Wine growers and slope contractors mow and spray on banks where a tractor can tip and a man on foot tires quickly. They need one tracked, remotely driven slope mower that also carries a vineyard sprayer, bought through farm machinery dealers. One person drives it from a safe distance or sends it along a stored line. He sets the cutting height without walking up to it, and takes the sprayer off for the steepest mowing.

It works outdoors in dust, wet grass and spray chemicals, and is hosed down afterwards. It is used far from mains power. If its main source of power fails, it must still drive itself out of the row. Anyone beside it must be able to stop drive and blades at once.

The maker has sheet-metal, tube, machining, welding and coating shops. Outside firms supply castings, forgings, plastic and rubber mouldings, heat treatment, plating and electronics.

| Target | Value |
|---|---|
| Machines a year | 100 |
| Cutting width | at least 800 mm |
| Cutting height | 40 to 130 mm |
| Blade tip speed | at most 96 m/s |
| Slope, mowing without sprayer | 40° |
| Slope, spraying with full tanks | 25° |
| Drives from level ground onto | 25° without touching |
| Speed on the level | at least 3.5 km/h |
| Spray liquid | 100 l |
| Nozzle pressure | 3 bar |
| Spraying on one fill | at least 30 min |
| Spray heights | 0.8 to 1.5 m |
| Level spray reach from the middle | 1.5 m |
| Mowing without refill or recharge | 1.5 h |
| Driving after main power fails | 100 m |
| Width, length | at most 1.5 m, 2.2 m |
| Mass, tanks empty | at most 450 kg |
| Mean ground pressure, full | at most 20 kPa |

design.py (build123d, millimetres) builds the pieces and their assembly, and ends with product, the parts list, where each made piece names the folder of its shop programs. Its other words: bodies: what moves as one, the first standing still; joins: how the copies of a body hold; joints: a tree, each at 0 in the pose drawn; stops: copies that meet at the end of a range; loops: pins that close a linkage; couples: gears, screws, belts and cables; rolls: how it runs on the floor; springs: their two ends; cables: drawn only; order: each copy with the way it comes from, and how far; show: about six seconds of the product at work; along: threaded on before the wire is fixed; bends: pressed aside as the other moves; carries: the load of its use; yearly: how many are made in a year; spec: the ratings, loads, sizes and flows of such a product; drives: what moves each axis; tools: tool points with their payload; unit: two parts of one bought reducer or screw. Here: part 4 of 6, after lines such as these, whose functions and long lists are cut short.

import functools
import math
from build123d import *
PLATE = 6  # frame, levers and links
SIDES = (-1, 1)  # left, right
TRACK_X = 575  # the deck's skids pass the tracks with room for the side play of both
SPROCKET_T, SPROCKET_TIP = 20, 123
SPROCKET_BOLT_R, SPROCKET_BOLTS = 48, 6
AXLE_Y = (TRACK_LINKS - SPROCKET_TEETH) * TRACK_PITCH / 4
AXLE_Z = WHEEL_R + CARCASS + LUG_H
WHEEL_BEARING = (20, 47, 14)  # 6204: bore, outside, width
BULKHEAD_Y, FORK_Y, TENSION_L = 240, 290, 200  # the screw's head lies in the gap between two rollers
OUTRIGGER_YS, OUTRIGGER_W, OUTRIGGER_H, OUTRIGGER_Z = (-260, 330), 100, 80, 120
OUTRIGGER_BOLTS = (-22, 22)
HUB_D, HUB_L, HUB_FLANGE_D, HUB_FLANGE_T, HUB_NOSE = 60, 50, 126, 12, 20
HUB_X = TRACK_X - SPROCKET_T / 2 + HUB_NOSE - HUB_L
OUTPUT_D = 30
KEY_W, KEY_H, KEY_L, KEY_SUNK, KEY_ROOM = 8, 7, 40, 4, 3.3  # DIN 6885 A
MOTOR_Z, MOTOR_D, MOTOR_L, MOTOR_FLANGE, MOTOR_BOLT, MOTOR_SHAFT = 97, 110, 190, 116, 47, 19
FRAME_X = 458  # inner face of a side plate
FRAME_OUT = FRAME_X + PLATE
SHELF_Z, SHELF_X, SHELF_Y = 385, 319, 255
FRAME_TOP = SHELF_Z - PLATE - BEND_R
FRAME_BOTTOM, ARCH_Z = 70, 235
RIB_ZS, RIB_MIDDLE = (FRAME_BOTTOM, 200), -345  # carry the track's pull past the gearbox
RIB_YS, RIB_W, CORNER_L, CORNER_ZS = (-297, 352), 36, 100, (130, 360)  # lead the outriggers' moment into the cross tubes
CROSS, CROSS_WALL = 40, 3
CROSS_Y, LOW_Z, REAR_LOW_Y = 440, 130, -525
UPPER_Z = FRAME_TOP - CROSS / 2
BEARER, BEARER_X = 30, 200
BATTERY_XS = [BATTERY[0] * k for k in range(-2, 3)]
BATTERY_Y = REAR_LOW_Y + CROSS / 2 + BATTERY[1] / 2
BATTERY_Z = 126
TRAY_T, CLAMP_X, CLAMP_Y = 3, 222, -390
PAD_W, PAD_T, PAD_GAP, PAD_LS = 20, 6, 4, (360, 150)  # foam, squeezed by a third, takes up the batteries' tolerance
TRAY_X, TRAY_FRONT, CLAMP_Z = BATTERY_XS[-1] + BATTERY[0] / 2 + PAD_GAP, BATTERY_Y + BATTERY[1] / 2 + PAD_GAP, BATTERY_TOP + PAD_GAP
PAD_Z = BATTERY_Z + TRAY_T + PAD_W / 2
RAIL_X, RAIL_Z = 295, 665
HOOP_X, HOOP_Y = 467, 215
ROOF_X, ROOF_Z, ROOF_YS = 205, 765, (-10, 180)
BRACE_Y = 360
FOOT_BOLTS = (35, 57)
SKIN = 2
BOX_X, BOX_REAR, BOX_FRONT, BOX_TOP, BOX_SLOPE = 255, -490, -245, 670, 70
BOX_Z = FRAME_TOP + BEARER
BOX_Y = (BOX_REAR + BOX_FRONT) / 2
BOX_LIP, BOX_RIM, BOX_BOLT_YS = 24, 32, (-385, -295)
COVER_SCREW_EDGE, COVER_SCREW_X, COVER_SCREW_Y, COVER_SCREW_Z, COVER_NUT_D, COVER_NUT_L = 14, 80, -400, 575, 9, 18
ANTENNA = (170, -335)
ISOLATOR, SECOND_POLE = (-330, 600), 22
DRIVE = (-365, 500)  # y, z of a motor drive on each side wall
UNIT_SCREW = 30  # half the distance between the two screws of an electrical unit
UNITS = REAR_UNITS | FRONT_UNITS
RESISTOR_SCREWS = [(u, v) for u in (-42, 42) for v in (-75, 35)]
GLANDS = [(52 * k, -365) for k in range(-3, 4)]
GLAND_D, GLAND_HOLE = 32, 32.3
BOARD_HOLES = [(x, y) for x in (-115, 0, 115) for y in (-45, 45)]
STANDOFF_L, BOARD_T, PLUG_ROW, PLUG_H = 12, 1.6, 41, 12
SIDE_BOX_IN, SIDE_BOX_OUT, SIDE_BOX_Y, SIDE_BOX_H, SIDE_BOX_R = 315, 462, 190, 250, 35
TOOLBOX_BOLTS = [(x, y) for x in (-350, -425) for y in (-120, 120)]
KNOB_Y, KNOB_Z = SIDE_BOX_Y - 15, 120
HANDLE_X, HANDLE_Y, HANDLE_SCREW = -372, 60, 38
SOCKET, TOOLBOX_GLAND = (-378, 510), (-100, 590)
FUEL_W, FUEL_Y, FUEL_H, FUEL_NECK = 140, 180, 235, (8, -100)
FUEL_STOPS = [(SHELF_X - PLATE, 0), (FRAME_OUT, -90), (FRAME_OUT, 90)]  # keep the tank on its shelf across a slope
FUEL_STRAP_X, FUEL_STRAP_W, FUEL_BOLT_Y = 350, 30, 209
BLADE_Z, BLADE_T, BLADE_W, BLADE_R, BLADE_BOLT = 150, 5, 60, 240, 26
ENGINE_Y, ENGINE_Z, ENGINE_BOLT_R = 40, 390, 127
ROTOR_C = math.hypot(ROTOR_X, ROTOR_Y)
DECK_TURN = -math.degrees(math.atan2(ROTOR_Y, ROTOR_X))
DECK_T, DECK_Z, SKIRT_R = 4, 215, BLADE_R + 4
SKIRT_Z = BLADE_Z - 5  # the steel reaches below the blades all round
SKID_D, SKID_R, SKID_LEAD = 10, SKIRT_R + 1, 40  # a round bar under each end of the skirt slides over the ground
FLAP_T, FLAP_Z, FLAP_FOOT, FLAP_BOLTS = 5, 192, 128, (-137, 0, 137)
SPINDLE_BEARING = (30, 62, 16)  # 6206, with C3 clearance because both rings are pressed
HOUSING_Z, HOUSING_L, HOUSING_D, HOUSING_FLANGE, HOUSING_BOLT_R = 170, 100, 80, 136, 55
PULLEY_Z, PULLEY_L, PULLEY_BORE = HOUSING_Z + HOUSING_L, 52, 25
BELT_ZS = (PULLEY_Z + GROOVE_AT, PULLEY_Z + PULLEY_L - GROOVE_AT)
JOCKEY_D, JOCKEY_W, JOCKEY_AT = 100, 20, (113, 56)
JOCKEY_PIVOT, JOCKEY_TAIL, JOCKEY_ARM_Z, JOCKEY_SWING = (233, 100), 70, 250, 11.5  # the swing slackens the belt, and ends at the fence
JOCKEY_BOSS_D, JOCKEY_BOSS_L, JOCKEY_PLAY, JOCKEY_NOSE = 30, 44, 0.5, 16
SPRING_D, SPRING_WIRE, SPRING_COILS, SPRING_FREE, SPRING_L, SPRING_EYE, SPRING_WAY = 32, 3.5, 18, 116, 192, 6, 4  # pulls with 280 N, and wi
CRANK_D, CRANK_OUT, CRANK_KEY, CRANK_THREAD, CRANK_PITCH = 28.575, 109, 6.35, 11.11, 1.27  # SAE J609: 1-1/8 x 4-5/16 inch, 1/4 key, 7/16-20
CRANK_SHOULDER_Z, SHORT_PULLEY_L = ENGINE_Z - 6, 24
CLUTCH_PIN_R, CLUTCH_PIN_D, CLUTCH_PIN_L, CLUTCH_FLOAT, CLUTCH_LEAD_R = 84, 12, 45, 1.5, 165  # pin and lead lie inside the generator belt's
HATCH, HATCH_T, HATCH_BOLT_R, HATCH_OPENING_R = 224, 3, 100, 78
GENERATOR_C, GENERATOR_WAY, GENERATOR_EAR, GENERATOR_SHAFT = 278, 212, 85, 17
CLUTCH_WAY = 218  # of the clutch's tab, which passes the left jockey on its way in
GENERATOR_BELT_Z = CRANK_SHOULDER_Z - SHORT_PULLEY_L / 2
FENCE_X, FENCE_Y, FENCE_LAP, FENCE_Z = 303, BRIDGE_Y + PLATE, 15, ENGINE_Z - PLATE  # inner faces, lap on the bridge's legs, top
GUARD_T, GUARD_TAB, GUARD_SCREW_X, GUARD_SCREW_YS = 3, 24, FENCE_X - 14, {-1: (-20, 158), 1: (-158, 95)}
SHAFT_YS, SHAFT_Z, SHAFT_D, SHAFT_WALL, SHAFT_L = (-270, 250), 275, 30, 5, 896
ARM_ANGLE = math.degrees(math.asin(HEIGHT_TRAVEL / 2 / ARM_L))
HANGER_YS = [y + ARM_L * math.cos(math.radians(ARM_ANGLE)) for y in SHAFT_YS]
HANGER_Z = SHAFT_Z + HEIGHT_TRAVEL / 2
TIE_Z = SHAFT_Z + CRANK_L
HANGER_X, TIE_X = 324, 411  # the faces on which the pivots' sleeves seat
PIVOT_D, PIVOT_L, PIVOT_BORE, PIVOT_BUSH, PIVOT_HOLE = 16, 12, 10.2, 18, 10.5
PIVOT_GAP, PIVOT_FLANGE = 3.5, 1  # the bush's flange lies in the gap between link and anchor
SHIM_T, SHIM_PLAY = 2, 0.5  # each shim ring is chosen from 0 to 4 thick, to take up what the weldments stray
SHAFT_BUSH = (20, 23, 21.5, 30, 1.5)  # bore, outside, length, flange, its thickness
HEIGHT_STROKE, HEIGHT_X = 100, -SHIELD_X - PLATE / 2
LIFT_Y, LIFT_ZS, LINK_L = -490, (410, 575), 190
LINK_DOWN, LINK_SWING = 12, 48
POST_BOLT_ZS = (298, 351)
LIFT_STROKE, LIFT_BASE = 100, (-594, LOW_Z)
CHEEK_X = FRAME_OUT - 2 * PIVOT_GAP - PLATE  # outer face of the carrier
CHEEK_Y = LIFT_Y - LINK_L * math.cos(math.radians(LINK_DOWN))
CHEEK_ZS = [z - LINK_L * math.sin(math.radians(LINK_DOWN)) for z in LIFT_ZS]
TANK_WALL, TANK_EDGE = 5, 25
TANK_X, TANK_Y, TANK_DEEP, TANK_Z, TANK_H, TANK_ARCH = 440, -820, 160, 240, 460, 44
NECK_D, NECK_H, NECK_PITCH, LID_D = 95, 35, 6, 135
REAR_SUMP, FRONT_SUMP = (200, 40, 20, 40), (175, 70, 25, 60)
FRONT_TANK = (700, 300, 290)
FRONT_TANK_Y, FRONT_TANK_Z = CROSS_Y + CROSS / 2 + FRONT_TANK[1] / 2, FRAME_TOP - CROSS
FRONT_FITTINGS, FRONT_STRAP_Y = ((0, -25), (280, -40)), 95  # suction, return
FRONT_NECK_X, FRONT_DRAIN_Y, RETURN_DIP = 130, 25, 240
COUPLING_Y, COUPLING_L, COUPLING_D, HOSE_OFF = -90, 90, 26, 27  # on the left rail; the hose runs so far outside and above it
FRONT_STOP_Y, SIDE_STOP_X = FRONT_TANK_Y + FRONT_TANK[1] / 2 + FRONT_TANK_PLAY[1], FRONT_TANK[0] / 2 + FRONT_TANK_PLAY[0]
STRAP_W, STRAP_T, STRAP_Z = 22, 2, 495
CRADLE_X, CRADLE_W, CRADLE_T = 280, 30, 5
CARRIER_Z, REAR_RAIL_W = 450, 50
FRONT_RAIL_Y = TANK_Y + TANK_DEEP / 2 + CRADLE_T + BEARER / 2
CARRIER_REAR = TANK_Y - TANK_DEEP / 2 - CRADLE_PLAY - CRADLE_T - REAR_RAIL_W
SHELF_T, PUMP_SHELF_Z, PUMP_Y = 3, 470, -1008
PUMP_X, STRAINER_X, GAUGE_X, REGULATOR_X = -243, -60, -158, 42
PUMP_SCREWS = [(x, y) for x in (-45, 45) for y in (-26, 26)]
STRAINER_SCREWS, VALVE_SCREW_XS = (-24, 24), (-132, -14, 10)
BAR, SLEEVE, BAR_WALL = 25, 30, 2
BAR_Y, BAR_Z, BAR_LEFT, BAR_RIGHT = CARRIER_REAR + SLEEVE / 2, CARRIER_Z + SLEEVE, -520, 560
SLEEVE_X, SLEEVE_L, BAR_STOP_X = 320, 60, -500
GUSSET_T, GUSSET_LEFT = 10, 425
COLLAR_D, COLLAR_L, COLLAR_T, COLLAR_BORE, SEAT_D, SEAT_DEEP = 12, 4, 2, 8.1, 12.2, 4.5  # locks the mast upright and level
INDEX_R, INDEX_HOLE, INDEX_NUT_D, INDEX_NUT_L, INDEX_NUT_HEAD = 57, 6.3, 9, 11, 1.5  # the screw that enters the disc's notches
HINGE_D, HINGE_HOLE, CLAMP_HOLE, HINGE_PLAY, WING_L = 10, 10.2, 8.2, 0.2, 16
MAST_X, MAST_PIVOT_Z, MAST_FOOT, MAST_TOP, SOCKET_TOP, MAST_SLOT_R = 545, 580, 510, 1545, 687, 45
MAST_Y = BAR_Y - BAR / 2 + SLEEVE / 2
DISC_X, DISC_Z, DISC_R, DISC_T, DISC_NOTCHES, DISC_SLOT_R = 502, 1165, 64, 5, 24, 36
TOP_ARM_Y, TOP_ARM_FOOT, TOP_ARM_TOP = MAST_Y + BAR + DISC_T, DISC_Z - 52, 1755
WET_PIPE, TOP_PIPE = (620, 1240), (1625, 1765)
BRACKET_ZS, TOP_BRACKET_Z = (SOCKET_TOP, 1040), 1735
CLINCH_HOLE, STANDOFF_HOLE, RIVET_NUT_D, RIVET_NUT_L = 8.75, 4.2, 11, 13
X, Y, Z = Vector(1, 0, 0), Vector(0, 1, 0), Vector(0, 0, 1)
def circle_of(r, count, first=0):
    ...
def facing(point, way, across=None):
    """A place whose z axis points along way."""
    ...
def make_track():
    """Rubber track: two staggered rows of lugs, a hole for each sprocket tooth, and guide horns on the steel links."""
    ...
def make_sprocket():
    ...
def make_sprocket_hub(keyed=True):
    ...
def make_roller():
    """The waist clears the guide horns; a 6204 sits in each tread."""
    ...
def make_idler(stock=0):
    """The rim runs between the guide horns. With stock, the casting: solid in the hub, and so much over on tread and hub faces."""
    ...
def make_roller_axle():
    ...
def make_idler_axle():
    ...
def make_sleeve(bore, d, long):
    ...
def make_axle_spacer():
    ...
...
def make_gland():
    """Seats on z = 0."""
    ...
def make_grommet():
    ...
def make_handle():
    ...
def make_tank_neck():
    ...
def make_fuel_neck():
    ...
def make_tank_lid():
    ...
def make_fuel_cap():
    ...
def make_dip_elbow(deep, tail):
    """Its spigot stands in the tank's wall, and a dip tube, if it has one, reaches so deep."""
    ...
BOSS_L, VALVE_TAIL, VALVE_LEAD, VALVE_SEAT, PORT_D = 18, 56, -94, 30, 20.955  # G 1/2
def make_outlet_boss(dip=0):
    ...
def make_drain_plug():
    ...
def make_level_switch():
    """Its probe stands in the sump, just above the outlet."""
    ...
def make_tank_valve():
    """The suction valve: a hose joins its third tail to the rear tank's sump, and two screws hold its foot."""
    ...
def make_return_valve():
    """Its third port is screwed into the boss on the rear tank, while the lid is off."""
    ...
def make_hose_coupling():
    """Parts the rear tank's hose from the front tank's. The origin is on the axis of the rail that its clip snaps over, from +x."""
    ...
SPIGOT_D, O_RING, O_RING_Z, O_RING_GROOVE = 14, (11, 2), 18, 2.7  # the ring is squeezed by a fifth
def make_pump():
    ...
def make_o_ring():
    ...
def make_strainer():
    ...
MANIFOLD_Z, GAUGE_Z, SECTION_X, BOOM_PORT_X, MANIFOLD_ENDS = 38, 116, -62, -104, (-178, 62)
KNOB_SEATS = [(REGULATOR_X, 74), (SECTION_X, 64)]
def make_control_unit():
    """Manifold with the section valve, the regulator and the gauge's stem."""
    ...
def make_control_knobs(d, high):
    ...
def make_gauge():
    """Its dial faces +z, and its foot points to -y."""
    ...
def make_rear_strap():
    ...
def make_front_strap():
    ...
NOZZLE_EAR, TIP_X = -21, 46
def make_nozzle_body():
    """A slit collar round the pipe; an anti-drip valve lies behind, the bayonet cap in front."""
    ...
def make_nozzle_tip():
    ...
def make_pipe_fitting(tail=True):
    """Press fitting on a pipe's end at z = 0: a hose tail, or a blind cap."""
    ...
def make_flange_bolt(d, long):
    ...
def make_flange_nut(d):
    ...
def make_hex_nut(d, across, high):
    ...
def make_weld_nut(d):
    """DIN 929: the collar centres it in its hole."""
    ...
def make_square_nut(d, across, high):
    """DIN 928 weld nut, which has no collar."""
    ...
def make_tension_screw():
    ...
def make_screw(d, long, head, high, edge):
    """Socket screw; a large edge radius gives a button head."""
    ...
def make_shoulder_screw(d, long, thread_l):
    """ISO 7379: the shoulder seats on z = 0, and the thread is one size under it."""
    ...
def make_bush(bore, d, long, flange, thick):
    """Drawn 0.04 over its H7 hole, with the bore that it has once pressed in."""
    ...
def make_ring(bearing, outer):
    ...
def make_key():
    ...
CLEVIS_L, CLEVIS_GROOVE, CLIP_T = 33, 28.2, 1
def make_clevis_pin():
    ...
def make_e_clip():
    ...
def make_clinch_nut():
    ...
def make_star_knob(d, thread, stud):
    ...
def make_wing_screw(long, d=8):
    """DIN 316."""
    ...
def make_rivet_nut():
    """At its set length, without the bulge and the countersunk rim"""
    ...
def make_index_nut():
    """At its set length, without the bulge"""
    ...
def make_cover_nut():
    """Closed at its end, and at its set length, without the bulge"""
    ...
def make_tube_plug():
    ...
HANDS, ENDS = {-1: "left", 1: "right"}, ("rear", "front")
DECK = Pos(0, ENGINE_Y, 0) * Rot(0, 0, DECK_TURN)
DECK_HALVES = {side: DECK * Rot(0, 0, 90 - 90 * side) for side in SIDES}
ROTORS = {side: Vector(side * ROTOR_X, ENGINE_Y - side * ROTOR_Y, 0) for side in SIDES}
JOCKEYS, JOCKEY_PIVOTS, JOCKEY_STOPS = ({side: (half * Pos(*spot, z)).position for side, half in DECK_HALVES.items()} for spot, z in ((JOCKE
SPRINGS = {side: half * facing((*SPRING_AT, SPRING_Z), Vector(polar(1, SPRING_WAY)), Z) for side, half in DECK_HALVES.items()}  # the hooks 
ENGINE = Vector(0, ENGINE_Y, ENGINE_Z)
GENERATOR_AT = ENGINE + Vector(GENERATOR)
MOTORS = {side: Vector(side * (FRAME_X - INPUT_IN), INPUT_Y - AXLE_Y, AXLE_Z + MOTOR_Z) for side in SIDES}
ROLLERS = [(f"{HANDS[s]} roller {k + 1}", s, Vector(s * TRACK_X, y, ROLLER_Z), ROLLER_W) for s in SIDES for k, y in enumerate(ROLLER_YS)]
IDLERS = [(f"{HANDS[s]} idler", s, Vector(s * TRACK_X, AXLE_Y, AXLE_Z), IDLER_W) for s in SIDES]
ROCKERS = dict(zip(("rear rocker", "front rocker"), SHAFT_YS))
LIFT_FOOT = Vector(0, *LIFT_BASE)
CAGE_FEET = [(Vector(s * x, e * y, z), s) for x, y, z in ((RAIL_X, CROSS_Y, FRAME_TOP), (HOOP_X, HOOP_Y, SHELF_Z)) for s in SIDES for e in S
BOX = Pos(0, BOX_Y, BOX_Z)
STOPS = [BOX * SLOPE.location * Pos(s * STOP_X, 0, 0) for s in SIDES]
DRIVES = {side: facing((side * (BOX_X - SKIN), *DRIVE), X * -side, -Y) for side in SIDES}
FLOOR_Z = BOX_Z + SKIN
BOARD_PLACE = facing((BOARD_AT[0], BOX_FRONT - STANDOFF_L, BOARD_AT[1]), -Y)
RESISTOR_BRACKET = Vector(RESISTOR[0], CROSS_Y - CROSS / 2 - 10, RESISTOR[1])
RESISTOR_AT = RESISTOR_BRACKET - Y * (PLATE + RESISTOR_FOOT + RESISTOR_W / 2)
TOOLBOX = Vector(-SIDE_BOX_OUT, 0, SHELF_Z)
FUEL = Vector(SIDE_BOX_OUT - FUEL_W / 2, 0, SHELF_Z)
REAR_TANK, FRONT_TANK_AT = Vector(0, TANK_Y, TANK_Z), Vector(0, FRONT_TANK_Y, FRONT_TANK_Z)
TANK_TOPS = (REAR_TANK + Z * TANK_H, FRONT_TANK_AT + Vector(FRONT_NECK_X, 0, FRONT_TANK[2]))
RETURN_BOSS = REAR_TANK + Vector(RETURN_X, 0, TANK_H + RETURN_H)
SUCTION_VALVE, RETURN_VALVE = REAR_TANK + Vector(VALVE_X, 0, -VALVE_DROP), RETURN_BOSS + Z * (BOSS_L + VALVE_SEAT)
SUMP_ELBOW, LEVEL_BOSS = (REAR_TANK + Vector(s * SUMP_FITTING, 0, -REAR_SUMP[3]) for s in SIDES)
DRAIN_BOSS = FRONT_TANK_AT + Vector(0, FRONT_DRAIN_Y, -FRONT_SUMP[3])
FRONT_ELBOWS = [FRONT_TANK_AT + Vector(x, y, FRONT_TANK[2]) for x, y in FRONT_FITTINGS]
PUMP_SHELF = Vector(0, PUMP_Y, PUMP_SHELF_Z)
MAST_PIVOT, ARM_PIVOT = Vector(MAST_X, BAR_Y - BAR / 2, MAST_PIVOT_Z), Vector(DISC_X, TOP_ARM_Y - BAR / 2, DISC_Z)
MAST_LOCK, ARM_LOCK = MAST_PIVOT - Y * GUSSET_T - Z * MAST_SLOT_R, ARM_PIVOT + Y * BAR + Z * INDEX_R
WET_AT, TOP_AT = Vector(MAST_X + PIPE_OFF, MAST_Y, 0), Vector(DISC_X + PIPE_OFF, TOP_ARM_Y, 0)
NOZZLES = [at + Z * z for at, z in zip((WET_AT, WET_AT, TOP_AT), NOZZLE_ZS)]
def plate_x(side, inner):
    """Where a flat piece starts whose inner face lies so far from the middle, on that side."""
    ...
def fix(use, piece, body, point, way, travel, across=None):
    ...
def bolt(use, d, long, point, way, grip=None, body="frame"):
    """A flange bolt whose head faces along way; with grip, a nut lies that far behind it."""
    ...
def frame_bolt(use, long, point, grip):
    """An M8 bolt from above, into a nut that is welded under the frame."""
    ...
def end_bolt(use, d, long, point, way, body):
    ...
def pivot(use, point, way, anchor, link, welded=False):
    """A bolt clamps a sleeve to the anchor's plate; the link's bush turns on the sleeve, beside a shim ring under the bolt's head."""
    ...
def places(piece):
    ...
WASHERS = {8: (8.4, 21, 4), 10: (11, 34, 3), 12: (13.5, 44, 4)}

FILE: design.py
for side, hand in HANDS.items():
    out, axle = X * side, Vector(0, -AXLE_Y, AXLE_Z)
    for end, y in zip(ENDS, OUTRIGGER_YS):
        for z in OUTRIGGER_BOLTS:
            bolt("beams", 12, 25, (side * FRAME_X, y, OUTRIGGER_Z + z), -out)
            fix(f"{hand} {end} outrigger", "Outrigger nut", "frame", (side * (FRAME_OUT + PLATE), y, OUTRIGGER_Z + z), out, 50)
    for u, v in GEARBOX_BOLTS:
        bolt("gearboxes", 8, 20, axle + Vector(side * FRAME_OUT, u, v), out)
    for u, v in MOTOR_BOLTS:
        fix("motors", "Cap screw M8x25", "frame", MOTORS[side] + Vector(u, v, 12), Z, 27)
    for u, v in circle_of(SPROCKET_BOLT_R, SPROCKET_BOLTS):
        bolt("sprockets", 10, 30, axle + Vector(side * (TRACK_X + SPROCKET_T / 2), u, v), out, body=f"{hand} sprocket")
    end_bolt("hubs", 12, 25, axle + out * (HUB_X + HUB_L), out, f"{hand} sprocket")
    frame_bolt("battery clamp", 20, (side * CLAMP_X, CLAMP_Y, CLAMP_Z + PLATE), PLATE + TRAY_T)
    for z in POST_BOLT_ZS:
        bolt("posts", 12, 25, (side * (FRAME_OUT + PLATE), LIFT_Y, z), out, 2 * PLATE)
    for (rocker, y), hanger in zip(ROCKERS.items(), HANGER_YS):
        fix(f"{rocker} bushes", "Shaft bush", rocker, (side * SHAFT_L / 2, y, SHAFT_Z), out, 25)
        fix(f"{rocker} shims", "Shaft shim", "frame", (side * (FRAME_X - STUD_COLLAR - SHIM_T), y, SHAFT_Z), out, 10)
        bolt("studs", 12, 25, (side * FRAME_OUT, y, SHAFT_Z), out)
        pivot(f"{rocker} hanger", (side * HANGER_X, hanger, HANGER_Z), out, "deck", rocker, welded=True)
        fix(f"{rocker} hanger shims", "Pivot shim", "deck", (side * (HANGER_X + PIVOT_GAP - PIVOT_FLANGE), hanger, HANGER_Z), -out, 10)
        pivot(f"{hand} tie", (side * TIE_X, y, TIE_Z), out, rocker, f"{hand} tie rod")
        fix(f"{hand} tie shims", "Pivot shim", rocker, (side * (TIE_X + PIVOT_GAP - PIVOT_FLANGE), y, TIE_Z), -out, 10)
    for link, z, cheek_z, use in zip(("lift arms", f"{hand} top link"), LIFT_ZS, CHEEK_ZS, ("arm", f"{hand} link")):
        pivot(f"{use} root", (side * FRAME_OUT, LIFT_Y, z), -out, "frame", link)
        pivot(f"{use} tip", (side * CHEEK_X, CHEEK_Y, cheek_z), out, "carrier", link)
    blade, half = f"{hand} blade", DECK_HALVES[side]
    for end, z, way in ((-1, HOUSING_Z + SPINDLE_BEARING[2], -Z), (1, PULLEY_Z - SPINDLE_BEARING[2], Z)):
        fix(f"{blade} bearing {end}", "Spindle bearing outer", "deck", ROTORS[side] + Z * z, way, 75)
        fix(f"{blade} bearing {end}", "Spindle bearing inner", blade, ROTORS[side] + Z * z, way, 75)
    for u, v in HOUSING_BOLTS:
        bolt("housings", 8, 16, (half * Pos(ROTOR_C + u, v, DECK_Z - DECK_T)).position, -Z, body="deck")
    for end in SIDES:
        bolt("blades", 10, 16, ROTORS[side] + Vector(end * BLADE_BOLT, 0, BLADE_Z), -Z, body=blade)
    end_bolt(f"{blade} pulley", 10, 25, ROTORS[side] + Z * (PULLEY_Z + PULLEY_L), Z, blade)
    for y in GUARD_SCREW_YS[side]:
        seat = Vector(side * GUARD_SCREW_X, ENGINE_Y + y, FENCE_Z)
        fix(f"{hand} fence nuts", "Clinch nut", "deck", seat - Z * SKIN, -Z, 8)
        fix("guards", "Button screw M6x10", "deck", seat + Z * GUARD_T, Z, 12)
    jockey_arm, foot = f"{hand} jockey arm", JOCKEY_PIVOTS[side]
    for z, way in ((0, -Z), (JOCKEY_BOSS_L, Z)):
        fix(f"{jockey_arm} bushes", "Shaft bush", jockey_arm, foot + Z * (SHAFT_BUSH[4] + z), way, 25)
    fix("jockey nuts", "Square nut", "deck", foot - Z * DECK_T, -Z, 14)
    fix("jockey nuts", "Square nut", "deck", JOCKEY_STOPS[side] - Z * DECK_T, -Z, 14)
    bolt("jockey stops", 10, 60, JOCKEY_STOPS[side] + Z * JOCKEY_STOP_L, Z, body="deck")
    end_bolt("jockey pivots", 10, 70, foot + Z * JOCKEY_SLEEVE_L, Z, "deck")
    bolt(jockey_arm, 10, 60 if side < 0 else 80, JOCKEYS[side], -Z, PLATE + JOCKEY_POSTS[side > 0] + JOCKEY_W + 2, jockey_arm)
    for x in FLAP_BOLTS:
        bolt(f"{hand} flap", 6, 20, (half * Pos(x, -SKIRT_R - 2 * DECK_T - FLAP_T, FLAP_Z)).position, -Y.rotate(Axis.Z, DECK_TURN) * side, 2 * DECK_T + FLAP_T, "deck")
    for y in BOX_BOLT_YS:
        bolt("control box", 8, 20, (side * BEARER_X, y, FLOOR_Z), Z)
        fix("box rivet nuts", "Rivet nut", "frame", (side * BEARER_X, y, BOX_Z - RIVET_NUT_L), Z, 20)
    for end in SIDES:
        fix("drives", "Button screw M5x10", "frame", (side * BOX_X, DRIVE[0] + end * UNIT_SCREW, DRIVE[1]), out, 12)
    fix("suction valve", "Button screw M5x10", "carrier", SUCTION_VALVE + Vector(VALVE_FOOT_XS[side > 0], -GUARD_Y - 2 * SHELF_T, 0), -Y, 12)
    for x, y in UNITS.values():
        fix("units", "Button screw M5x10", "frame", (x + side * UNIT_SCREW, y, BOX_Z), -Z, 12)
    fix("toolbox nuts", "Clinch nut", "frame", TOOLBOX + Vector(2 * SKIN, side * KNOB_Y, KNOB_Z), X, 8)
    fix("toolbox lid", "Lid knob", "frame", TOOLBOX + Vector(0, side * KNOB_Y, KNOB_Z), -X, 14)
    fix("handle", "Button screw M5x10", "frame", (HANDLE_X + side * HANDLE_SCREW, HANDLE_Y, SHELF_Z + SIDE_BOX_H - SKIN), -Z, 12)
    frame_bolt("fuel strap", 16, (FUEL_STRAP_X, side * FUEL_BOLT_Y, SHELF_Z + SKIN), SKIN + PLATE)
    fix("sleeve nuts", "Weld nut", "carrier", (side * SLEEVE_X, BAR_Y, BAR_Z + SLEEVE / 2), Z, 10)
    fix("bar clamps", "Wing screw", "carrier", (side * SLEEVE_X, BAR_Y, BAR_Z + BAR / 2 + WING_L), Z, 18)
for seat, way in [((x, BOX_Y + y, BOX_TOP), Z) for x, y in TOP_SCREWS] + [((x, BOX_REAR, BOX_Z + z), -Y) for x, z in BACK_SCREWS]:
    fix("sill nuts" if seat[2] < BOX_Z + BOX_RIM else "box nuts", "Cover nut", "frame", Vector(seat) - way * SHELL_IN, way, COVER_NUT_L + 2)
    fix("cover", "Button screw M6x20", "frame", seat, way, 22)
for u, v in BOARD_HOLES:
    fix("standoffs", "Standoff", "frame", (BOARD_PLACE * Pos(u, v, -STANDOFF_L)).position, -Y, 15)
    fix("board", "Board screw", "frame", (BOARD_PLACE * Pos(u, v, BOARD_T)).position, -Y, 8)
for use, seat, way in [*[("box", Vector(x, y, BOX_Z), -Z) for x, y in GLANDS], ("toolbox", Vector(-SIDE_BOX_IN - SKIN, *TOOLBOX_GLAND), -X)]:
    fix(f"{use} glands", "Gland", "frame", seat, way, 12)
    fix(f"{use} gland nuts", "Gland nut", "frame", seat - way * SKIN, -way, 10)
for u, v in RESISTOR_SCREWS:
    bolt("resistor", 6, 16, RESISTOR_BRACKET + Vector(u, 0, v), Y)
for x, y in TOOLBOX_BOLTS:
    frame_bolt("toolbox", 16, (x, y, SHELF_Z + SKIN), SKIN + PLATE)
for foot, side in CAGE_FEET:
    for u in FOOT_BOLTS:
        if foot.Z == SHELF_Z:
            frame_bolt("rear hoops" if foot.Y < 0 else "front hoops", 20, foot + Vector(-side * u, 0, PLATE), 2 * PLATE)
        else:
            bolt("rails", 8, 20, foot + Vector(side * u, 0, PLATE), Z)
            fix(f"{ENDS[foot.Y > 0]} rivet nuts", "Rivet nut", "frame", foot + Vector(side * u, 0, -RIVET_NUT_L), Z, 20)
for u, v in ENGINE_BOLTS:
    bolt("engine", 8, 20, ENGINE + Vector(u, v, -PLATE), -Z, body="deck")
for (u, v), grip in zip(GENERATOR_EARS, (None, 14 + PLATE)):
    bolt("generator", 8, 30, ENGINE + Vector(u, v, 14), Z, grip, "deck")
fix("bridge nut", "Weld nut", "deck", ENGINE + Vector(*GENERATOR_EARS[0], -PLATE), -Z, 10)
for u, v in HATCH_BOLTS:
    bolt("hatch", 8, 16, (u, ENGINE_Y + v, DECK_Z - DECK_T - HATCH_T), -Z, body="deck")
    fix("hatch nuts", "Weld nut", "deck", (u, ENGINE_Y + v, DECK_Z), Z, 10)
end_bolt("generator pulley", 8, 20, GENERATOR_AT + Z * (CRANK_SHOULDER_Z - SHORT_PULLEY_L - ENGINE_Z), -Z, "generator")

for use, body, point in (("height", "height actuator", HEIGHT_BASE), ("height", "height ram", HEIGHT_PIN), ("lift", "lift actuator", LIFT_FOOT), ("lift", "lift ram", LIFT_PIN)):
    fix(f"{use} pins", "Clevis pin", body, point + X * 14, X, CLEVIS_L + 2)
    fix(f"{use} clips", "E-clip", body, point + X * (14 - CLEVIS_GROOVE), -X, 0, -Z)
for u, v in [(PUMP_X + u, v) for u, v in PUMP_SCREWS] + [(STRAINER_X, v) for v in STRAINER_SCREWS]:
    fix("pump", "Button screw M5x10", "carrier", PUMP_SHELF + Vector(u, v, 0), Z, 12)
for x in VALVE_SCREW_XS:
    fix("control unit", "Button screw M5x10", "carrier", PUMP_SHELF + Vector(x, 0, -SHELF_T), -Z, 12)
bolt("bar stop", 6, 35, (BAR_STOP_X, BAR_Y - BAR / 2, BAR_Z), -Y, BAR, "crossbar")
for body, at, tube, slot in (("mast", MAST_PIVOT, SLEEVE, MAST_SLOT_R), ("top arm", ARM_PIVOT, BAR, DISC_SLOT_R)):
    for drop in (0, slot):
        fix(f"{body} nuts", "Stainless weld nut", body, at + Y * tube - Z * drop, Y, 10)
    fix(f"{body} hinge", f"{body.capitalize()} hinge screw", body, at + Y * tube, -Y, 60)
fix("mast clamp", "Lock collar", "mast lock", MAST_LOCK, -Y, 60)
fix("mast clamp", "Mast clamp screw", "mast lock", MAST_LOCK - Y * COLLAR_T, -Y, 60)
fix("top arm clamp", "Top arm clamp screw", "top arm", ARM_PIVOT - Y * DISC_T - Z * DISC_SLOT_R, -Y, 60)
fix("top arm nuts", "Index nut", "top arm", ARM_LOCK, Y, 15)
fix("top arm clamp", "Index screw", "arm lock", ARM_LOCK + Y * INDEX_NUT_HEAD, Y, 40)
for body, at in zip(("mast", "mast", "top arm"), NOZZLES):
    fix(f"{body} nozzles", "Button screw M5x10", body, at + Vector(-4, NOZZLE_EAR, 0), -X, 12)

if __name__ == "__main__":
    track, sprocket, hub, key, roller, idler = make_track(), make_sprocket(), make_sprocket_hub(), make_key(), make_roller(), make_idler()
    roller_axle, idler_axle, axle_spacer, beam, bulkhead = make_roller_axle(), make_idler_axle(), make_axle_spacer(), make_track_beam(), make_bulkhead()
    fork, outrigger, tension_screw, tension_nut = make_idler_fork(), make_outrigger(), make_tension_screw(), make_hex_nut(16, 24, 14.8)
    output, pinion, stator, rotor, brake = make_gearbox_output(), make_gearbox_input(), make_motor_stator(), make_motor_rotor(), make_motor_brake()
    upper_tube, lower_tube, box_bearer, tank_bearer, tank_stop = make_upper_cross_tube(), make_lower_cross_tube(), make_box_bearer(), make_tank_bearer(), make_tank_stop()
    battery, rail, hoop, roof, foot, drive, gland_body = make_battery(), make_cage_rail(), make_side_hoop(), make_roof_hoop(), make_cage_foot(), make_motor_drive(), make_gland()
    skirt, flap, strip, deck_rail, blade, spindle = make_deck_skirt(), make_debris_flap(), make_flap_strip(), make_deck_rail(), make_blade(), make_spindle()
    housing, spindle_spacer, pulley, cutter_belt = make_spindle_housing(), make_spindle_spacer(), make_spindle_pulley(), make_cutter_belt()
    jockey, jockey_hub, shaft, stud, arm, crank, tie = make_jockey_pulley(), make_jockey_hub(), make_height_shaft(), make_shaft_stud(), make_height_arm(), make_height_crank(), make_tie_rod()
    lift_arm, top_link, cheek, cradle, sleeve, lid = make_lift_arm(), make_top_link(), make_carrier_cheek(), make_tank_cradle(), make_bar_sleeve(), make_tank_lid()
    front_strap, bracket, nozzle, tip, hose_tail, plug = make_front_strap(), make_pipe_bracket(), make_nozzle_body(), make_nozzle_tip(), make_pipe_fitting(), make_tube_plug()
    wheel_outer, wheel_inner, spindle_outer, spindle_inner = (make_ring(size, outer) for size in (WHEEL_BEARING, SPINDLE_BEARING) for outer in (True, False))
    pivot_bush, shaft_bush, pivot_sleeve = make_bush(PIVOT_D, PIVOT_BUSH, PLATE + PIVOT_FLANGE, 24, PIVOT_FLANGE), make_bush(*SHAFT_BUSH), make_pivot_sleeve()
    clevis_pin, e_clip, clinch_nut, standoff, weld_nut = make_clevis_pin(), make_e_clip(), make_clinch_nut(), make_sleeve(3, STANDOFF_HOLE, STANDOFF_L), make_weld_nut(8)
    lid_knob, wing_screw, washers = make_star_knob(32, 6, 12), make_wing_screw(WING_L), {d: make_sleeve(*size) for d, size in WASHERS.items()}
    assembly = Compound(children=[
        Location((-FRAME_X, 0, 0)) * make_side_plate(-1),  # Left side plate-1
        Location((FRAME_X, 0, 0)) * make_side_plate(1),  # Right side plate-1
        *[facing((-FRAME_X, y, z), X) * upper_tube for y, z in CROSS_TUBES[:2]],  # Upper cross tube
        *[facing((-FRAME_X, y, z), X) * lower_tube for y, z in CROSS_TUBES[2:]],  # Lower cross tube
        *[facing((s * BEARER_X, BOX_BEARER_FROM, FRAME_TOP + BEARER / 2), Y, -X) * box_bearer for s in SIDES],  # Box bearer
        *[facing((s * BEARER_X, CROSS_Y - CROSS / 2, FRONT_TANK_Z - BEARER / 2), Y) * tank_bearer for s in SIDES],  # Tank bearer
        *[Location((s * BEARER_X, FRONT_STOP_Y, FRONT_TANK_Z)) * tank_stop for s in SIDES],  # Tank stop
        *[Location((x, y, SHELF_Z), (0, 0, -90)) * tank_stop for x, y in FUEL_STOPS],  # Tank stop
        *[Location((s * SIDE_STOP_X, FRONT_TANK_Y, FRAME_TOP - 5), (0, 0, -90 * s)) * tank_stop for s in SIDES],  # Tank stop
        facing((0, CROSS_Y + CROSS / 2, UPPER_Z), Y) * make_bumper(),  # Bumper-1
        *[Location((s * FRAME_OUT, RIB_MIDDLE, z), (0, 0, 90 - 90 * s)) * make_drive_rib() for s in SIDES for z in RIB_ZS],  # Drive rib
        *[facing((s * FRAME_X, y + PLATE * (s < 0), FRAME_BOTTOM), Y * s, X * -s) * make_upright_rib() for y in RIB_YS for s in SIDES],  # Upright rib
        *[facing((s * FRAME_X, CROSS_Y - CROSS / 2, z - s * PLATE / 2), Z * s, X * -s) * make_corner_gusset() for s in SIDES for z in CORNER_ZS],  # Corner gusset
        Location((0, CROSS_Y - CROSS / 2, FRAME_TOP - CROSS)) * make_heat_shield(),  # Heat shield-1
        Location(RESISTOR_BRACKET) * make_resistor_bracket(),  # Resistor bracket-1
        Location(LIFT_FOOT - X * PLATE / 2) * make_lift_lug(),  # Lift lug-1
        Location(HEIGHT_BASE - X * PLATE / 2) * make_height_lug(),  # Height lug-1
        Location((0, 0, 0)) * make_battery_tray(),  # Battery tray-1
        Location((0, CLAMP_Y, CLAMP_Z)) * make_battery_clamp(),  # Battery clamp-1
        *[facing(at, way) * make_battery_pad(PAD_LS[0]) for at, way in (((0, CLAMP_Y, CLAMP_Z), Z), ((0, TRAY_FRONT, PAD_Z), Y))],  # Long battery pad
        *[facing((s * TRAY_X, BATTERY_Y, PAD_Z), X * s) * make_battery_pad(PAD_LS[1]) for s in SIDES],  # Short battery pad
        *[Location((x, BATTERY_Y, BATTERY_Z)) * battery for x in BATTERY_XS],  # Battery
        *[Location((s * TRACK_X, 0, AXLE_Z)) * track for s in SIDES],  # Track
        *[Location((s * TRACK_X, 0, 0)) * beam for s in SIDES],  # Track beam
        *[Location((s * TRACK_X, BULKHEAD_Y, AXLE_Z)) * bulkhead for s in SIDES],  # Bulkhead
        *[Location((s * FRAME_OUT, y, OUTRIGGER_Z), (0, 0, -90 * s)) * outrigger for s in SIDES for y in OUTRIGGER_YS],  # Outrigger
        *[Location((s * TRACK_X, FORK_Y, AXLE_Z)) * fork for s in SIDES],  # Idler fork
        *[facing((s * TRACK_X, FORK_Y - TENSION_L, AXLE_Z), -Y) * tension_screw for s in SIDES],  # Tension screw
        *[facing((s * TRACK_X, BULKHEAD_Y + PLATE * (e > 0), AXLE_Z), Y * e) * tension_nut for s in SIDES for e in SIDES],  # Tension nut
        *[facing(centre, X) * roller for _, _, centre, _ in ROLLERS],  # Roller
        *[facing(centre, X) * roller_axle for _, _, centre, _ in ROLLERS],  # Roller axle
        *[facing(centre, X) * idler for _, _, centre, _ in IDLERS],  # Idler
        *[facing(centre, X) * idler_axle for _, _, centre, _ in IDLERS],  # Idler axle
        *[place * wheel_outer for place in places("Wheel bearing outer")],  # Wheel bearing outer
        *[place * wheel_inner for place in places("Wheel bearing inner")],  # Wheel bearing inner
        *[place * axle_spacer for place in places("Axle spacer")],  # Axle spacer
        Location((-FRAME_X, -AXLE_Y, AXLE_Z)) * make_gearbox(-1),  # Left gearbox-1
        Location((FRAME_X, -AXLE_Y, AXLE_Z)) * make_gearbox(1),  # Right gearbox-1
        *[facing((s * FRAME_X, -AXLE_Y, AXLE_Z), X * s) * output for s in SIDES],  # Gearbox output
        *[Location(MOTORS[s]) * pinion for s in SIDES],  # Gearbox input
        *[Location(MOTORS[s], (0, 0, 90 + 90 * s)) * stator for s in SIDES],  # Motor stator
        *[Location(MOTORS[s]) * rotor for s in SIDES],  # Motor rotor
        *[Location(MOTORS[s] + Z * MOTOR_L) * brake for s in SIDES],  # Motor brake
        *[facing((s * HUB_X, -AXLE_Y, AXLE_Z), X * s) * hub for s in SIDES],  # Sprocket hub
        *[facing((s * (TRACK_X - SPROCKET_T / 2), -AXLE_Y, AXLE_Z), X * s) * sprocket for s in SIDES],  # Sprocket
        *[facing((s * (FRAME_X + (OUTPUT_SHOULDER + OUTPUT_END) / 2), OUTPUT_D / 2 - KEY_SUNK - AXLE_Y, AXLE_Z), X * s) * key for s in SIDES],  # Key
        *[Location((s * RAIL_X, 0, RAIL_Z), (0, 0, 90)) * rail for s in SIDES],  # Cage rail
        *[Location((0, e * HOOP_Y, RAIL_Z), (0, 0, 90 - 90 * s)) * hoop for s in SIDES for e in SIDES],  # Side hoop
        *[Location((0, y, RAIL_Z)) * roof for y in ROOF_YS],  # Roof hoop
        Location((0, BRACE_Y, RAIL_Z)) * make_cage_brace(),  # Cage brace-1
        *[Location(at, (0, 0, 90 + 90 * s * (1 if at.Z == SHELF_Z else -1))) * foot for at, s in CAGE_FEET],  # Cage foot
        BOX * make_control_box(),  # Control box-1
        BOX * make_box_shell(),  # Box shell-1
        BOX * make_box_gasket(),  # Box gasket-1
        BOX * make_control_cover(),  # Control cover-1
        BOARD_PLACE * make_control_board(),  # Control board-1
        *[DRIVES[s] * drive for s in SIDES],  # Motor drive
        Location((*UNITS["Contactor"], FLOOR_Z)) * make_contactor(),  # Contactor-1
        Location((*UNITS["Main fuse"], FLOOR_Z)) * make_main_fuse(),  # Main fuse-1
        Location((*UNITS["Battery sensor"], FLOOR_Z)) * make_battery_sensor(),  # Battery sensor-1
        Location((*UNITS["Brake chopper"], FLOOR_Z)) * make_brake_chopper(),  # Brake chopper-1
        Location(RESISTOR_AT) * make_brake_resistor(),  # Brake resistor-1
        Location((*UNITS["Fuse block"], FLOOR_Z)) * make_fuse_block(),  # Fuse block-1
        Location((*UNITS["Voltage converter"], FLOOR_Z)) * make_voltage_converter(),  # Voltage converter-1
        Location((*UNITS["Radio receiver"], FLOOR_Z)) * make_radio_receiver(),  # Radio receiver-1
        Location((*UNITS["Navigation unit"], FLOOR_Z)) * make_navigation_unit(),  # Navigation unit-1
        facing((BOX_X - SKIN, *ISOLATOR), X) * make_isolator(),  # Isolator-1
        facing((BOX_X, *ISOLATOR), X) * make_panel_nut(22),  # Isolator nut-1
        *[stop * make_stop_body() for stop in STOPS],  # Stop button body
        *[stop * make_stop_head() for stop in STOPS],  # Stop button head
        *[stop * facing((0, 0, -SKIN), -Z) * make_panel_nut(22) for stop in STOPS],  # Stop button nut
        Location((*ANTENNA, BOX_TOP)) * make_antenna(),  # Antenna-1
        facing((*ANTENNA, BOX_TOP - SKIN), -Z) * make_panel_nut(16),  # Antenna nut-1
        *[place * gland_body for place in places("Gland")],  # Gland
        *[place * make_hex_nut(GLAND_D, 41, 7) for place in places("Gland nut")],  # Gland nut
        Location(TOOLBOX) * make_toolbox(),  # Toolbox-1
        Location(TOOLBOX) * make_toolbox_lid(),  # Toolbox lid-1
        Location((HANDLE_X, HANDLE_Y, SHELF_Z + SIDE_BOX_H)) * make_handle(),  # Handle-1
        facing((SOCKET[0], -SIDE_BOX_Y, SOCKET[1]), -Y) * make_power_socket(),  # Power socket-1
        facing((SOCKET[0], SKIN - SIDE_BOX_Y, SOCKET[1]), Y) * make_panel_nut(22),  # Power socket nut-1
        Location(FUEL) * make_fuel_tank(),  # Fuel tank-1
        Location(FUEL + Vector(*FUEL_NECK, FUEL_H)) * make_fuel_neck(),  # Fuel neck-1
        Location(FUEL + Vector(*FUEL_NECK, FUEL_H + FUEL_NECK_H)) * make_fuel_cap(),  # Fuel cap-1
        Location(FUEL + Vector(*FUEL_PICKUP, FUEL_H), (0, 0, 180)) * make_dip_elbow(220, FUEL_BARB),  # Fuel pickup-1
        Location((FUEL_STRAP_X, 0, SHELF_Z)) * make_fuel_strap(),  # Fuel strap-1
        Location((FUEL_STRAP_X, 0, SHELF_Z)) * make_strap_lining(),  # Strap lining-1
        DECK * Pos(0, 0, DECK_Z - DECK_T) * make_deck_plate(),  # Deck plate-1
        Location((0, ENGINE_Y, DECK_Z - DECK_T - HATCH_T)) * make_deck_hatch(),  # Deck hatch-1
        *[DECK_HALVES[s] * skirt for s in SIDES],  # Deck skirt
        *[DECK_HALVES[s] * Pos(ROTOR_C, 0, SKIRT_Z - SKID_D / 2) * make_deck_skid() for s in SIDES],  # Deck skid
        *[DECK_HALVES[s] * facing((0, -SKIRT_R - DECK_T, FLAP_Z), -Y) * flap for s in SIDES],  # Debris flap
        *[DECK_HALVES[s] * facing((0, -SKIRT_R - DECK_T - FLAP_T, FLAP_Z), -Y) * strip for s in SIDES],  # Flap strip
        *[Location((plate_x(s, HANGER_X - PLATE), 0, DECK_Z)) * deck_rail for s in SIDES],  # Deck rail
        Location(ENGINE - Z * PLATE) * make_engine_bridge(),  # Engine bridge-1
        Location(ENGINE + Vector(*CLUTCH_PIN, -1 - CLUTCH_PIN_L)) * make_clutch_pin(),  # Clutch pin-1
        Location(ENGINE + Vector(*CLUTCH_LEAD, -PLATE)) * make_grommet(),  # Grommet-1
        *[DECK_HALVES[s] * Pos(ROTOR_C, 0, HOUSING_Z) * housing for s in SIDES],  # Spindle housing
        *[Location(ROTORS[s] + Z * SPINDLE_Z) * spindle for s in SIDES],  # Spindle
        *[place * spindle_outer for place in places("Spindle bearing outer")],  # Spindle bearing outer
        *[place * spindle_inner for place in places("Spindle bearing inner")],  # Spindle bearing inner
        *[Location(ROTORS[s] + Z * (HOUSING_Z + SPINDLE_BEARING[2])) * spindle_spacer for s in SIDES],  # Spindle spacer
        *[Location(ROTORS[s] + Vector(PULLEY_BORE / 2 - KEY_SUNK, 0, SPINDLE_Z + SPINDLE_KEY_Z)) * key for s in SIDES],  # Key
        *[facing(ROTORS[s] + Z * (PULLEY_Z + PULLEY_L * (s > 0)), Z * -s) * pulley for s in SIDES],  # Spindle pulley
        *[Location(ROTORS[s] + Z * BLADE_Z) * blade for s in SIDES],  # Blade
        *[DECK_HALVES[s] * Pos(0, 0, z) * cutter_belt for s, z in zip(SIDES, BELT_ZS)],  # Cutter belt
        Location((0, ENGINE_Y, DECK_Z)) * make_belt_fence(-1),  # Left belt fence-1
        Location((0, ENGINE_Y, DECK_Z)) * make_belt_fence(1),  # Right belt fence-1
        Location((0, ENGINE_Y, FENCE_Z)) * make_belt_guard(-1),  # Left belt guard-1
        Location((0, ENGINE_Y, FENCE_Z)) * make_belt_guard(1),  # Right belt guard-1
        *[Location(JOCKEY_PIVOTS[s]) * make_jockey_sleeve() for s in SIDES],  # Jockey sleeve
        *[Location(JOCKEY_PIVOTS[s] + Z * SHAFT_BUSH[4]) * make_jockey_boss() for s in SIDES],  # Jockey boss
        *[DECK_HALVES[s] * facing((*JOCKEY_PIVOT, JOCKEY_ARM_Z), Y, Z) * make_jockey_arm() for s in SIDES],  # Jockey arm
        *[Location(JOCKEY_STOPS[s]) * make_jockey_stop() for s in SIDES],  # Jockey stop
        *[DECK_HALVES[s] * Pos(*SPRING_AT, SPRING_Z) * Rot(0, 0, SPRING_WAY) * make_spring_lug() for s in SIDES],  # Spring lug
        *[SPRINGS[s] * make_jockey_spring() for s in SIDES],  # Jockey spring
        Location(JOCKEYS[-1] + Z * PLATE) * make_short_jockey_post(),  # Short jockey post-1
        Location(JOCKEYS[1] + Z * PLATE) * make_long_jockey_post(),  # Long jockey post-1
        *[Location(JOCKEYS[s] + Z * (PLATE + post)) * jockey_hub for s, post in zip(SIDES, JOCKEY_POSTS)],  # Jockey hub
        *[Location(JOCKEYS[s] + Z * (z - JOCKEY_ARM_Z)) * jockey for s, z in zip(SIDES, BELT_ZS)],  # Jockey pulley
        Location(ENGINE) * make_engine_block(),  # Engine block-1
        Location(ENGINE) * make_engine_shroud(),  # Engine shroud-1
        Location(ENGINE) * make_fan_grille(),  # Fan grille-1
        Location(ENGINE) * make_silencer(),  # Silencer-1
        Location(ENGINE) * make_starter(),  # Starter-1
        Location(ENGINE) * make_crankshaft(),  # Crankshaft-1
        Location((CRANK_D / 2 + CRANK_KEYWAY[1] - 0.2 - CRANK_KEY, ENGINE_Y, CRANK_KEY_Z)) * make_crank_key(),  # Crank key-1
        Location((0, ENGINE_Y, CRANK_SHOULDER_Z - SHORT_PULLEY_L)) * make_crank_pulley(),  # Crank pulley-1
        Location((0, ENGINE_Y, PULLEY_Z)) * make_clutch_rotor(),  # Clutch rotor-1
        Location((0, ENGINE_Y, PULLEY_Z), (0, 0, CLUTCH_WAY)) * make_clutch_field(),  # Clutch field-1
        facing((0, ENGINE_Y, PULLEY_Z + 4), -Z) * make_crank_bolt(),  # Crank bolt-1
        Location(GENERATOR_AT, (0, 0, GENERATOR_WAY)) * make_generator_stator(),  # Generator stator-1
        Location(GENERATOR_AT) * make_generator_rotor(),  # Generator rotor-1
        Location(GENERATOR_AT + Z * (CRANK_SHOULDER_Z - SHORT_PULLEY_L - ENGINE_Z)) * make_generator_pulley(),  # Generator pulley-1
        Location((0, ENGINE_Y, GENERATOR_BELT_Z)) * make_generator_belt(),  # Generator belt-1
        *[facing((0, y, SHAFT_Z), X) * shaft for y in SHAFT_YS],  # Height shaft
        *[facing((s * FRAME_X, y, SHAFT_Z), X * -s) * stud for y in SHAFT_YS for s in SIDES],  # Shaft stud
        *[Location((plate_x(s, HANGER_X + PIVOT_GAP), y, SHAFT_Z), (ARM_ANGLE, 0, 0)) * arm for y in SHAFT_YS for s in SIDES],  # Height arm
        *[Location((plate_x(s, TIE_X - PLATE), y, SHAFT_Z), (90, 0, 0)) * crank for y in SHAFT_YS for s in SIDES],  # Height crank
        Location((HEIGHT_X - PLATE / 2, SHAFT_YS[1], SHAFT_Z), (ARM_ANGLE, 0, 0)) * make_actuator_crank(),  # Actuator crank-1
        *[Location((plate_x(s, TIE_X + PIVOT_GAP), SHAFT_YS[0], TIE_Z)) * tie for s in SIDES],  # Tie rod
        facing(HEIGHT_BASE, -Z, -X) * make_actuator_housing(HEIGHT_STROKE),  # Height actuator-1
        facing(HEIGHT_PIN, -Z, -X) * make_actuator_rod(HEIGHT_STROKE),  # Height ram-1
        Location((-FRAME_OUT, LIFT_Y, 0)) * make_lift_post(-1),  # Left lift post-1
        Location((FRAME_OUT, LIFT_Y, 0)) * make_lift_post(1),  # Right lift post-1
        *[Location((plate_x(s, LINK_X), LIFT_Y, LIFT_ZS[0]), (180 + LINK_DOWN, 0, 0)) * lift_arm for s in SIDES],  # Lift arm
        *[Location((plate_x(s, LINK_X), LIFT_Y, LIFT_ZS[1]), (180 + LINK_DOWN, 0, 0)) * top_link for s in SIDES],  # Top link
        facing(TORQUE_AXIS - X * LINK_X, X) * make_torque_tube(),  # Torque tube-1
        Location(TORQUE_AXIS - X * PLATE / 2) * make_lift_lever(),  # Lift lever-1

        facing(LIFT_FOOT, LIFT_PIN - LIFT_FOOT, X) * make_actuator_housing(LIFT_STROKE),  # Lift actuator-1
        facing(LIFT_PIN, LIFT_PIN - LIFT_FOOT, X) * make_actuator_rod(LIFT_STROKE),  # Lift ram-1
        *[Location((plate_x(s, CHEEK_X - PLATE), 0, 0)) * cheek for s in SIDES],  # Carrier cheek
        facing((PLATE - CHEEK_X, FRONT_RAIL_Y, CARRIER_Z), X) * make_front_rail(),  # Front rail-1
        facing((PLATE - CHEEK_X, CARRIER_REAR + REAR_RAIL_W / 2, CARRIER_Z), X) * make_rear_rail(),  # Rear rail-1
        *[Location(REAR_TANK + X * s * CRADLE_X, (0, 0, 90)) * cradle for s in SIDES],  # Tank cradle
        Location(REAR_TANK - Z * CRADLE_T) * make_valve_guard(),  # Valve guard-1
        Location(PUMP_SHELF) * make_pump_shelf(),  # Pump shelf-1
        *[facing((s * SLEEVE_X - SLEEVE_L / 2, BAR_Y, BAR_Z), X) * sleeve for s in SIDES],  # Bar sleeve
        Location(REAR_TANK) * make_rear_tank(),  # Rear tank-1
        Location(FRONT_TANK_AT) * make_front_tank(),  # Front tank-1
        *[Location(at) * make_tank_neck() for at in TANK_TOPS],  # Tank neck
        *[Location(at + Z * NECK_H) * lid for at in TANK_TOPS],  # Tank lid
        Location(FRONT_ELBOWS[0], (0, 0, 180)) * make_dip_elbow(FRONT_TANK[2] + FRONT_SUMP[3] - 2 * TANK_WALL, 11),  # Tank elbow-1
        Location(FRONT_ELBOWS[1], (0, 0, -90)) * make_dip_elbow(RETURN_DIP, 11),  # Return elbow-1
        facing(SUMP_ELBOW, -Z, -X) * make_dip_elbow(0, 11),  # Sump elbow-1
        *[Location(at) * make_outlet_boss() for at in (LEVEL_BOSS, DRAIN_BOSS)],  # Outlet boss
        facing(LEVEL_BOSS - Z * BOSS_L, -Z, -X) * make_level_switch(),  # Level switch-1
        facing(DRAIN_BOSS - Z * BOSS_L, -Z) * make_drain_plug(),  # Drain plug-1
        facing(RETURN_BOSS, -Z) * make_outlet_boss(270),  # Return boss-1
        Location(SUCTION_VALVE) * make_tank_valve(),  # Tank valve-1
        facing(RETURN_VALVE, -Z, -X) * make_return_valve(),  # Return valve-1
        facing((-RAIL_X, COUPLING_Y, RAIL_Z), Y, Z - X) * make_hose_coupling(),  # Hose coupling-1
        Location((0, TANK_Y, STRAP_Z)) * make_rear_strap(),  # Rear strap-1
        *[facing(FRONT_TANK_AT + Y * s * FRONT_STRAP_Y, -Y) * front_strap for s in SIDES],  # Front strap
        Location(PUMP_SHELF + Vector(PUMP_X, 0, -SHELF_T)) * make_pump(),  # Pump-1
        Location(PUMP_SHELF + Vector(GAUGE_X, 0, O_RING_Z - SHELF_T)) * make_o_ring(),  # Pump seal-1
        Location(PUMP_SHELF + Vector(STRAINER_X, 0, -SHELF_T)) * make_strainer(),  # Strainer-1
        Location(PUMP_SHELF) * make_control_unit(),  # Control unit-1
        Location(PUMP_SHELF + Vector(REGULATOR_X, 0, KNOB_SEATS[0][1])) * make_control_knobs(60, 22),  # Regulator knob-1
        Location(PUMP_SHELF + Vector(SECTION_X, 0, KNOB_SEATS[1][1])) * make_control_knobs(46, 28),  # Section valve-1
        facing(PUMP_SHELF + Vector(GAUGE_X, 0, GAUGE_Z), -Y) * make_gauge(),  # Gauge-1
        facing((BAR_LEFT, BAR_Y, BAR_Z), X, Z) * make_crossbar(),  # Crossbar-1
        Location(MAST_PIVOT) * make_mast_gusset(),  # Mast gusset-1
        Location((MAST_X, MAST_Y, MAST_FOOT)) * make_mast_socket(),  # Mast socket-1
        Location((MAST_X, MAST_Y, MAST_FOOT)) * make_mast_post(),  # Mast post-1
        Location(ARM_PIVOT) * make_index_disc(),  # Index disc-1
        Location((DISC_X, TOP_ARM_Y, TOP_ARM_FOOT)) * make_top_arm(),  # Top arm-1
        *[Location(at) * bracket for at in (*[(MAST_X, MAST_Y, z) for z in BRACKET_ZS], (DISC_X, TOP_ARM_Y, TOP_BRACKET_Z))],  # Pipe bracket
        Location(WET_AT + Z * WET_PIPE[0]) * make_wet_pipe(),  # Wet pipe-1
        Location(TOP_AT + Z * TOP_PIPE[0]) * make_top_pipe(),  # Top pipe-1
        *[Location(at) * nozzle for at in NOZZLES],  # Nozzle body
        *[facing(at + X * TIP_X, X) * tip for at in NOZZLES],  # Nozzle tip
        *[facing(at + Z * z, way) * hose_tail for at, z, way in ((WET_AT, WET_PIPE[0], -Z), (WET_AT, WET_PIPE[1], Z), (TOP_AT, TOP_PIPE[0], -Z))],  # Hose tail
        Location(TOP_AT + Z * TOP_PIPE[1]) * make_pipe_fitting(False),  # Pipe cap-1
        *[facing(at, way) * plug for at, way in (((BAR_LEFT, BAR_Y, BAR_Z), -X), ((BAR_RIGHT, BAR_Y, BAR_Z), X), ((MAST_X, MAST_Y, MAST_TOP), Z), ((DISC_X, TOP_ARM_Y, TOP_ARM_TOP), Z))],  # Tube plug
        *[place * pivot_bush for place in places("Pivot bush")],  # Pivot bush
        *[place * shaft_bush for place in places("Shaft bush")],  # Shaft bush
        *[place * pivot_sleeve for place in places("Pivot sleeve")],  # Pivot sleeve
        *[place * make_sleeve(PIVOT_D, 22, SHIM_T) for place in places("Pivot shim")],  # Pivot shim
        *[place * make_sleeve(SHAFT_BUSH[0], 28, SHIM_T) for place in places("Shaft shim")],  # Shaft shim
        *[place * clevis_pin for place in places("Clevis pin")],  # Clevis pin
        *[place * e_clip for place in places("E-clip")],  # E-clip
        *[place * clinch_nut for place in places("Clinch nut")],  # Clinch nut
        *[place * standoff for place in places("Standoff")],  # Standoff
        *[place * weld_nut for place in places("Weld nut")],  # Weld nut
        *[place * make_rivet_nut() for place in places("Rivet nut")],  # Rivet nut
        *[place * lid_knob for place in places("Lid knob")],  # Lid knob
        *[place * make_square_nut(8, 14, 6.5) for place in places("Stainless weld nut")],  # Stainless weld nut
        *[place * make_square_nut(10, 17, 8) for place in places("Square nut")],  # Square nut
        *[place * make_cover_nut() for place in places("Cover nut")],  # Cover nut
        *[place * make_shoulder_screw(HINGE_D, GUSSET_T + SLEEVE + HINGE_PLAY, 13) for place in places("Mast hinge screw")],  # Mast hinge screw
        *[place * make_shoulder_screw(HINGE_D, DISC_T + BAR + HINGE_PLAY, 13) for place in places("Top arm hinge screw")],  # Top arm hinge screw
        *[place * make_wing_screw(50) for place in places("Mast clamp screw")],  # Mast clamp screw
        *[place * make_lock_collar() for place in places("Lock collar")],  # Lock collar
        *[place * make_wing_screw(30, 6) for place in places("Index screw")],  # Index screw
        *[place * make_index_nut() for place in places("Index nut")],  # Index nut
        *[place * make_weld_nut(12) for place in places("Outrigger nut")],  # Outrigger nut
        *[place * make_wing_screw(40) for place in places("Top arm clamp screw")],  # Top arm clamp screw
        *[place * wing_screw for place in places("Wing screw")],  # Wing screw
        *[place * make_screw(8, 25, 13, 8, 0.8) for place in places("Cap screw M8x25")],  # Cap screw M8x25
        *[place * make_screw(6, 10, 10.5, 3.3, 2.8) for place in places("Button screw M6x10")],  # Button screw M6x10
        *[place * make_screw(6, 20, 10.5, 3.3, 2.8) for place in places("Button screw M6x20")],  # Button screw M6x20
        *[place * make_screw(5, 10, 9.5, 2.75, 2.3) for place in places("Button screw M5x10")],  # Button screw M5x10
        *[place * make_screw(3, 6, 5.5, 3, 0.3) for place in places("Board screw")],  # Board screw
        *[place * washers[8] for place in places("Washer M8")],  # Washer M8
        *[place * washers[10] for place in places("Washer M10")],  # Washer M10
        *[place * washers[12] for place in places("Washer M12")],  # Washer M12
        *[place * make_flange_nut(6) for place in places("Nut M6")],  # Nut M6
        *[place * make_flange_nut(8) for place in places("Nut M8")],  # Nut M8
        *[place * make_flange_nut(10) for place in places("Nut M10")],  # Nut M10
        *[place * make_flange_nut(12) for place in places("Nut M12")],  # Nut M12
        *[place * make_flange_bolt(6, 16) for place in places("Bolt M6x16")],  # Bolt M6x16
        *[place * make_flange_bolt(6, 20) for place in places("Bolt M6x20")],  # Bolt M6x20
        *[place * make_flange_bolt(6, 35) for place in places("Bolt M6x35")],  # Bolt M6x35
        *[place * make_flange_bolt(8, 16) for place in places("Bolt M8x16")],  # Bolt M8x16
        *[place * make_flange_bolt(8, 20) for place in places("Bolt M8x20")],  # Bolt M8x20
        *[place * make_flange_bolt(8, 30) for place in places("Bolt M8x30")],  # Bolt M8x30
        *[place * make_flange_bolt(10, 16) for place in places("Bolt M10x16")],  # Bolt M10x16
        *[place * make_flange_bolt(10, 25) for place in places("Bolt M10x25")],  # Bolt M10x25
        *[place * make_flange_bolt(10, 30) for place in places("Bolt M10x30")],  # Bolt M10x30
        *[place * make_flange_bolt(10, 60) for place in places("Bolt M10x60")],  # Bolt M10x60
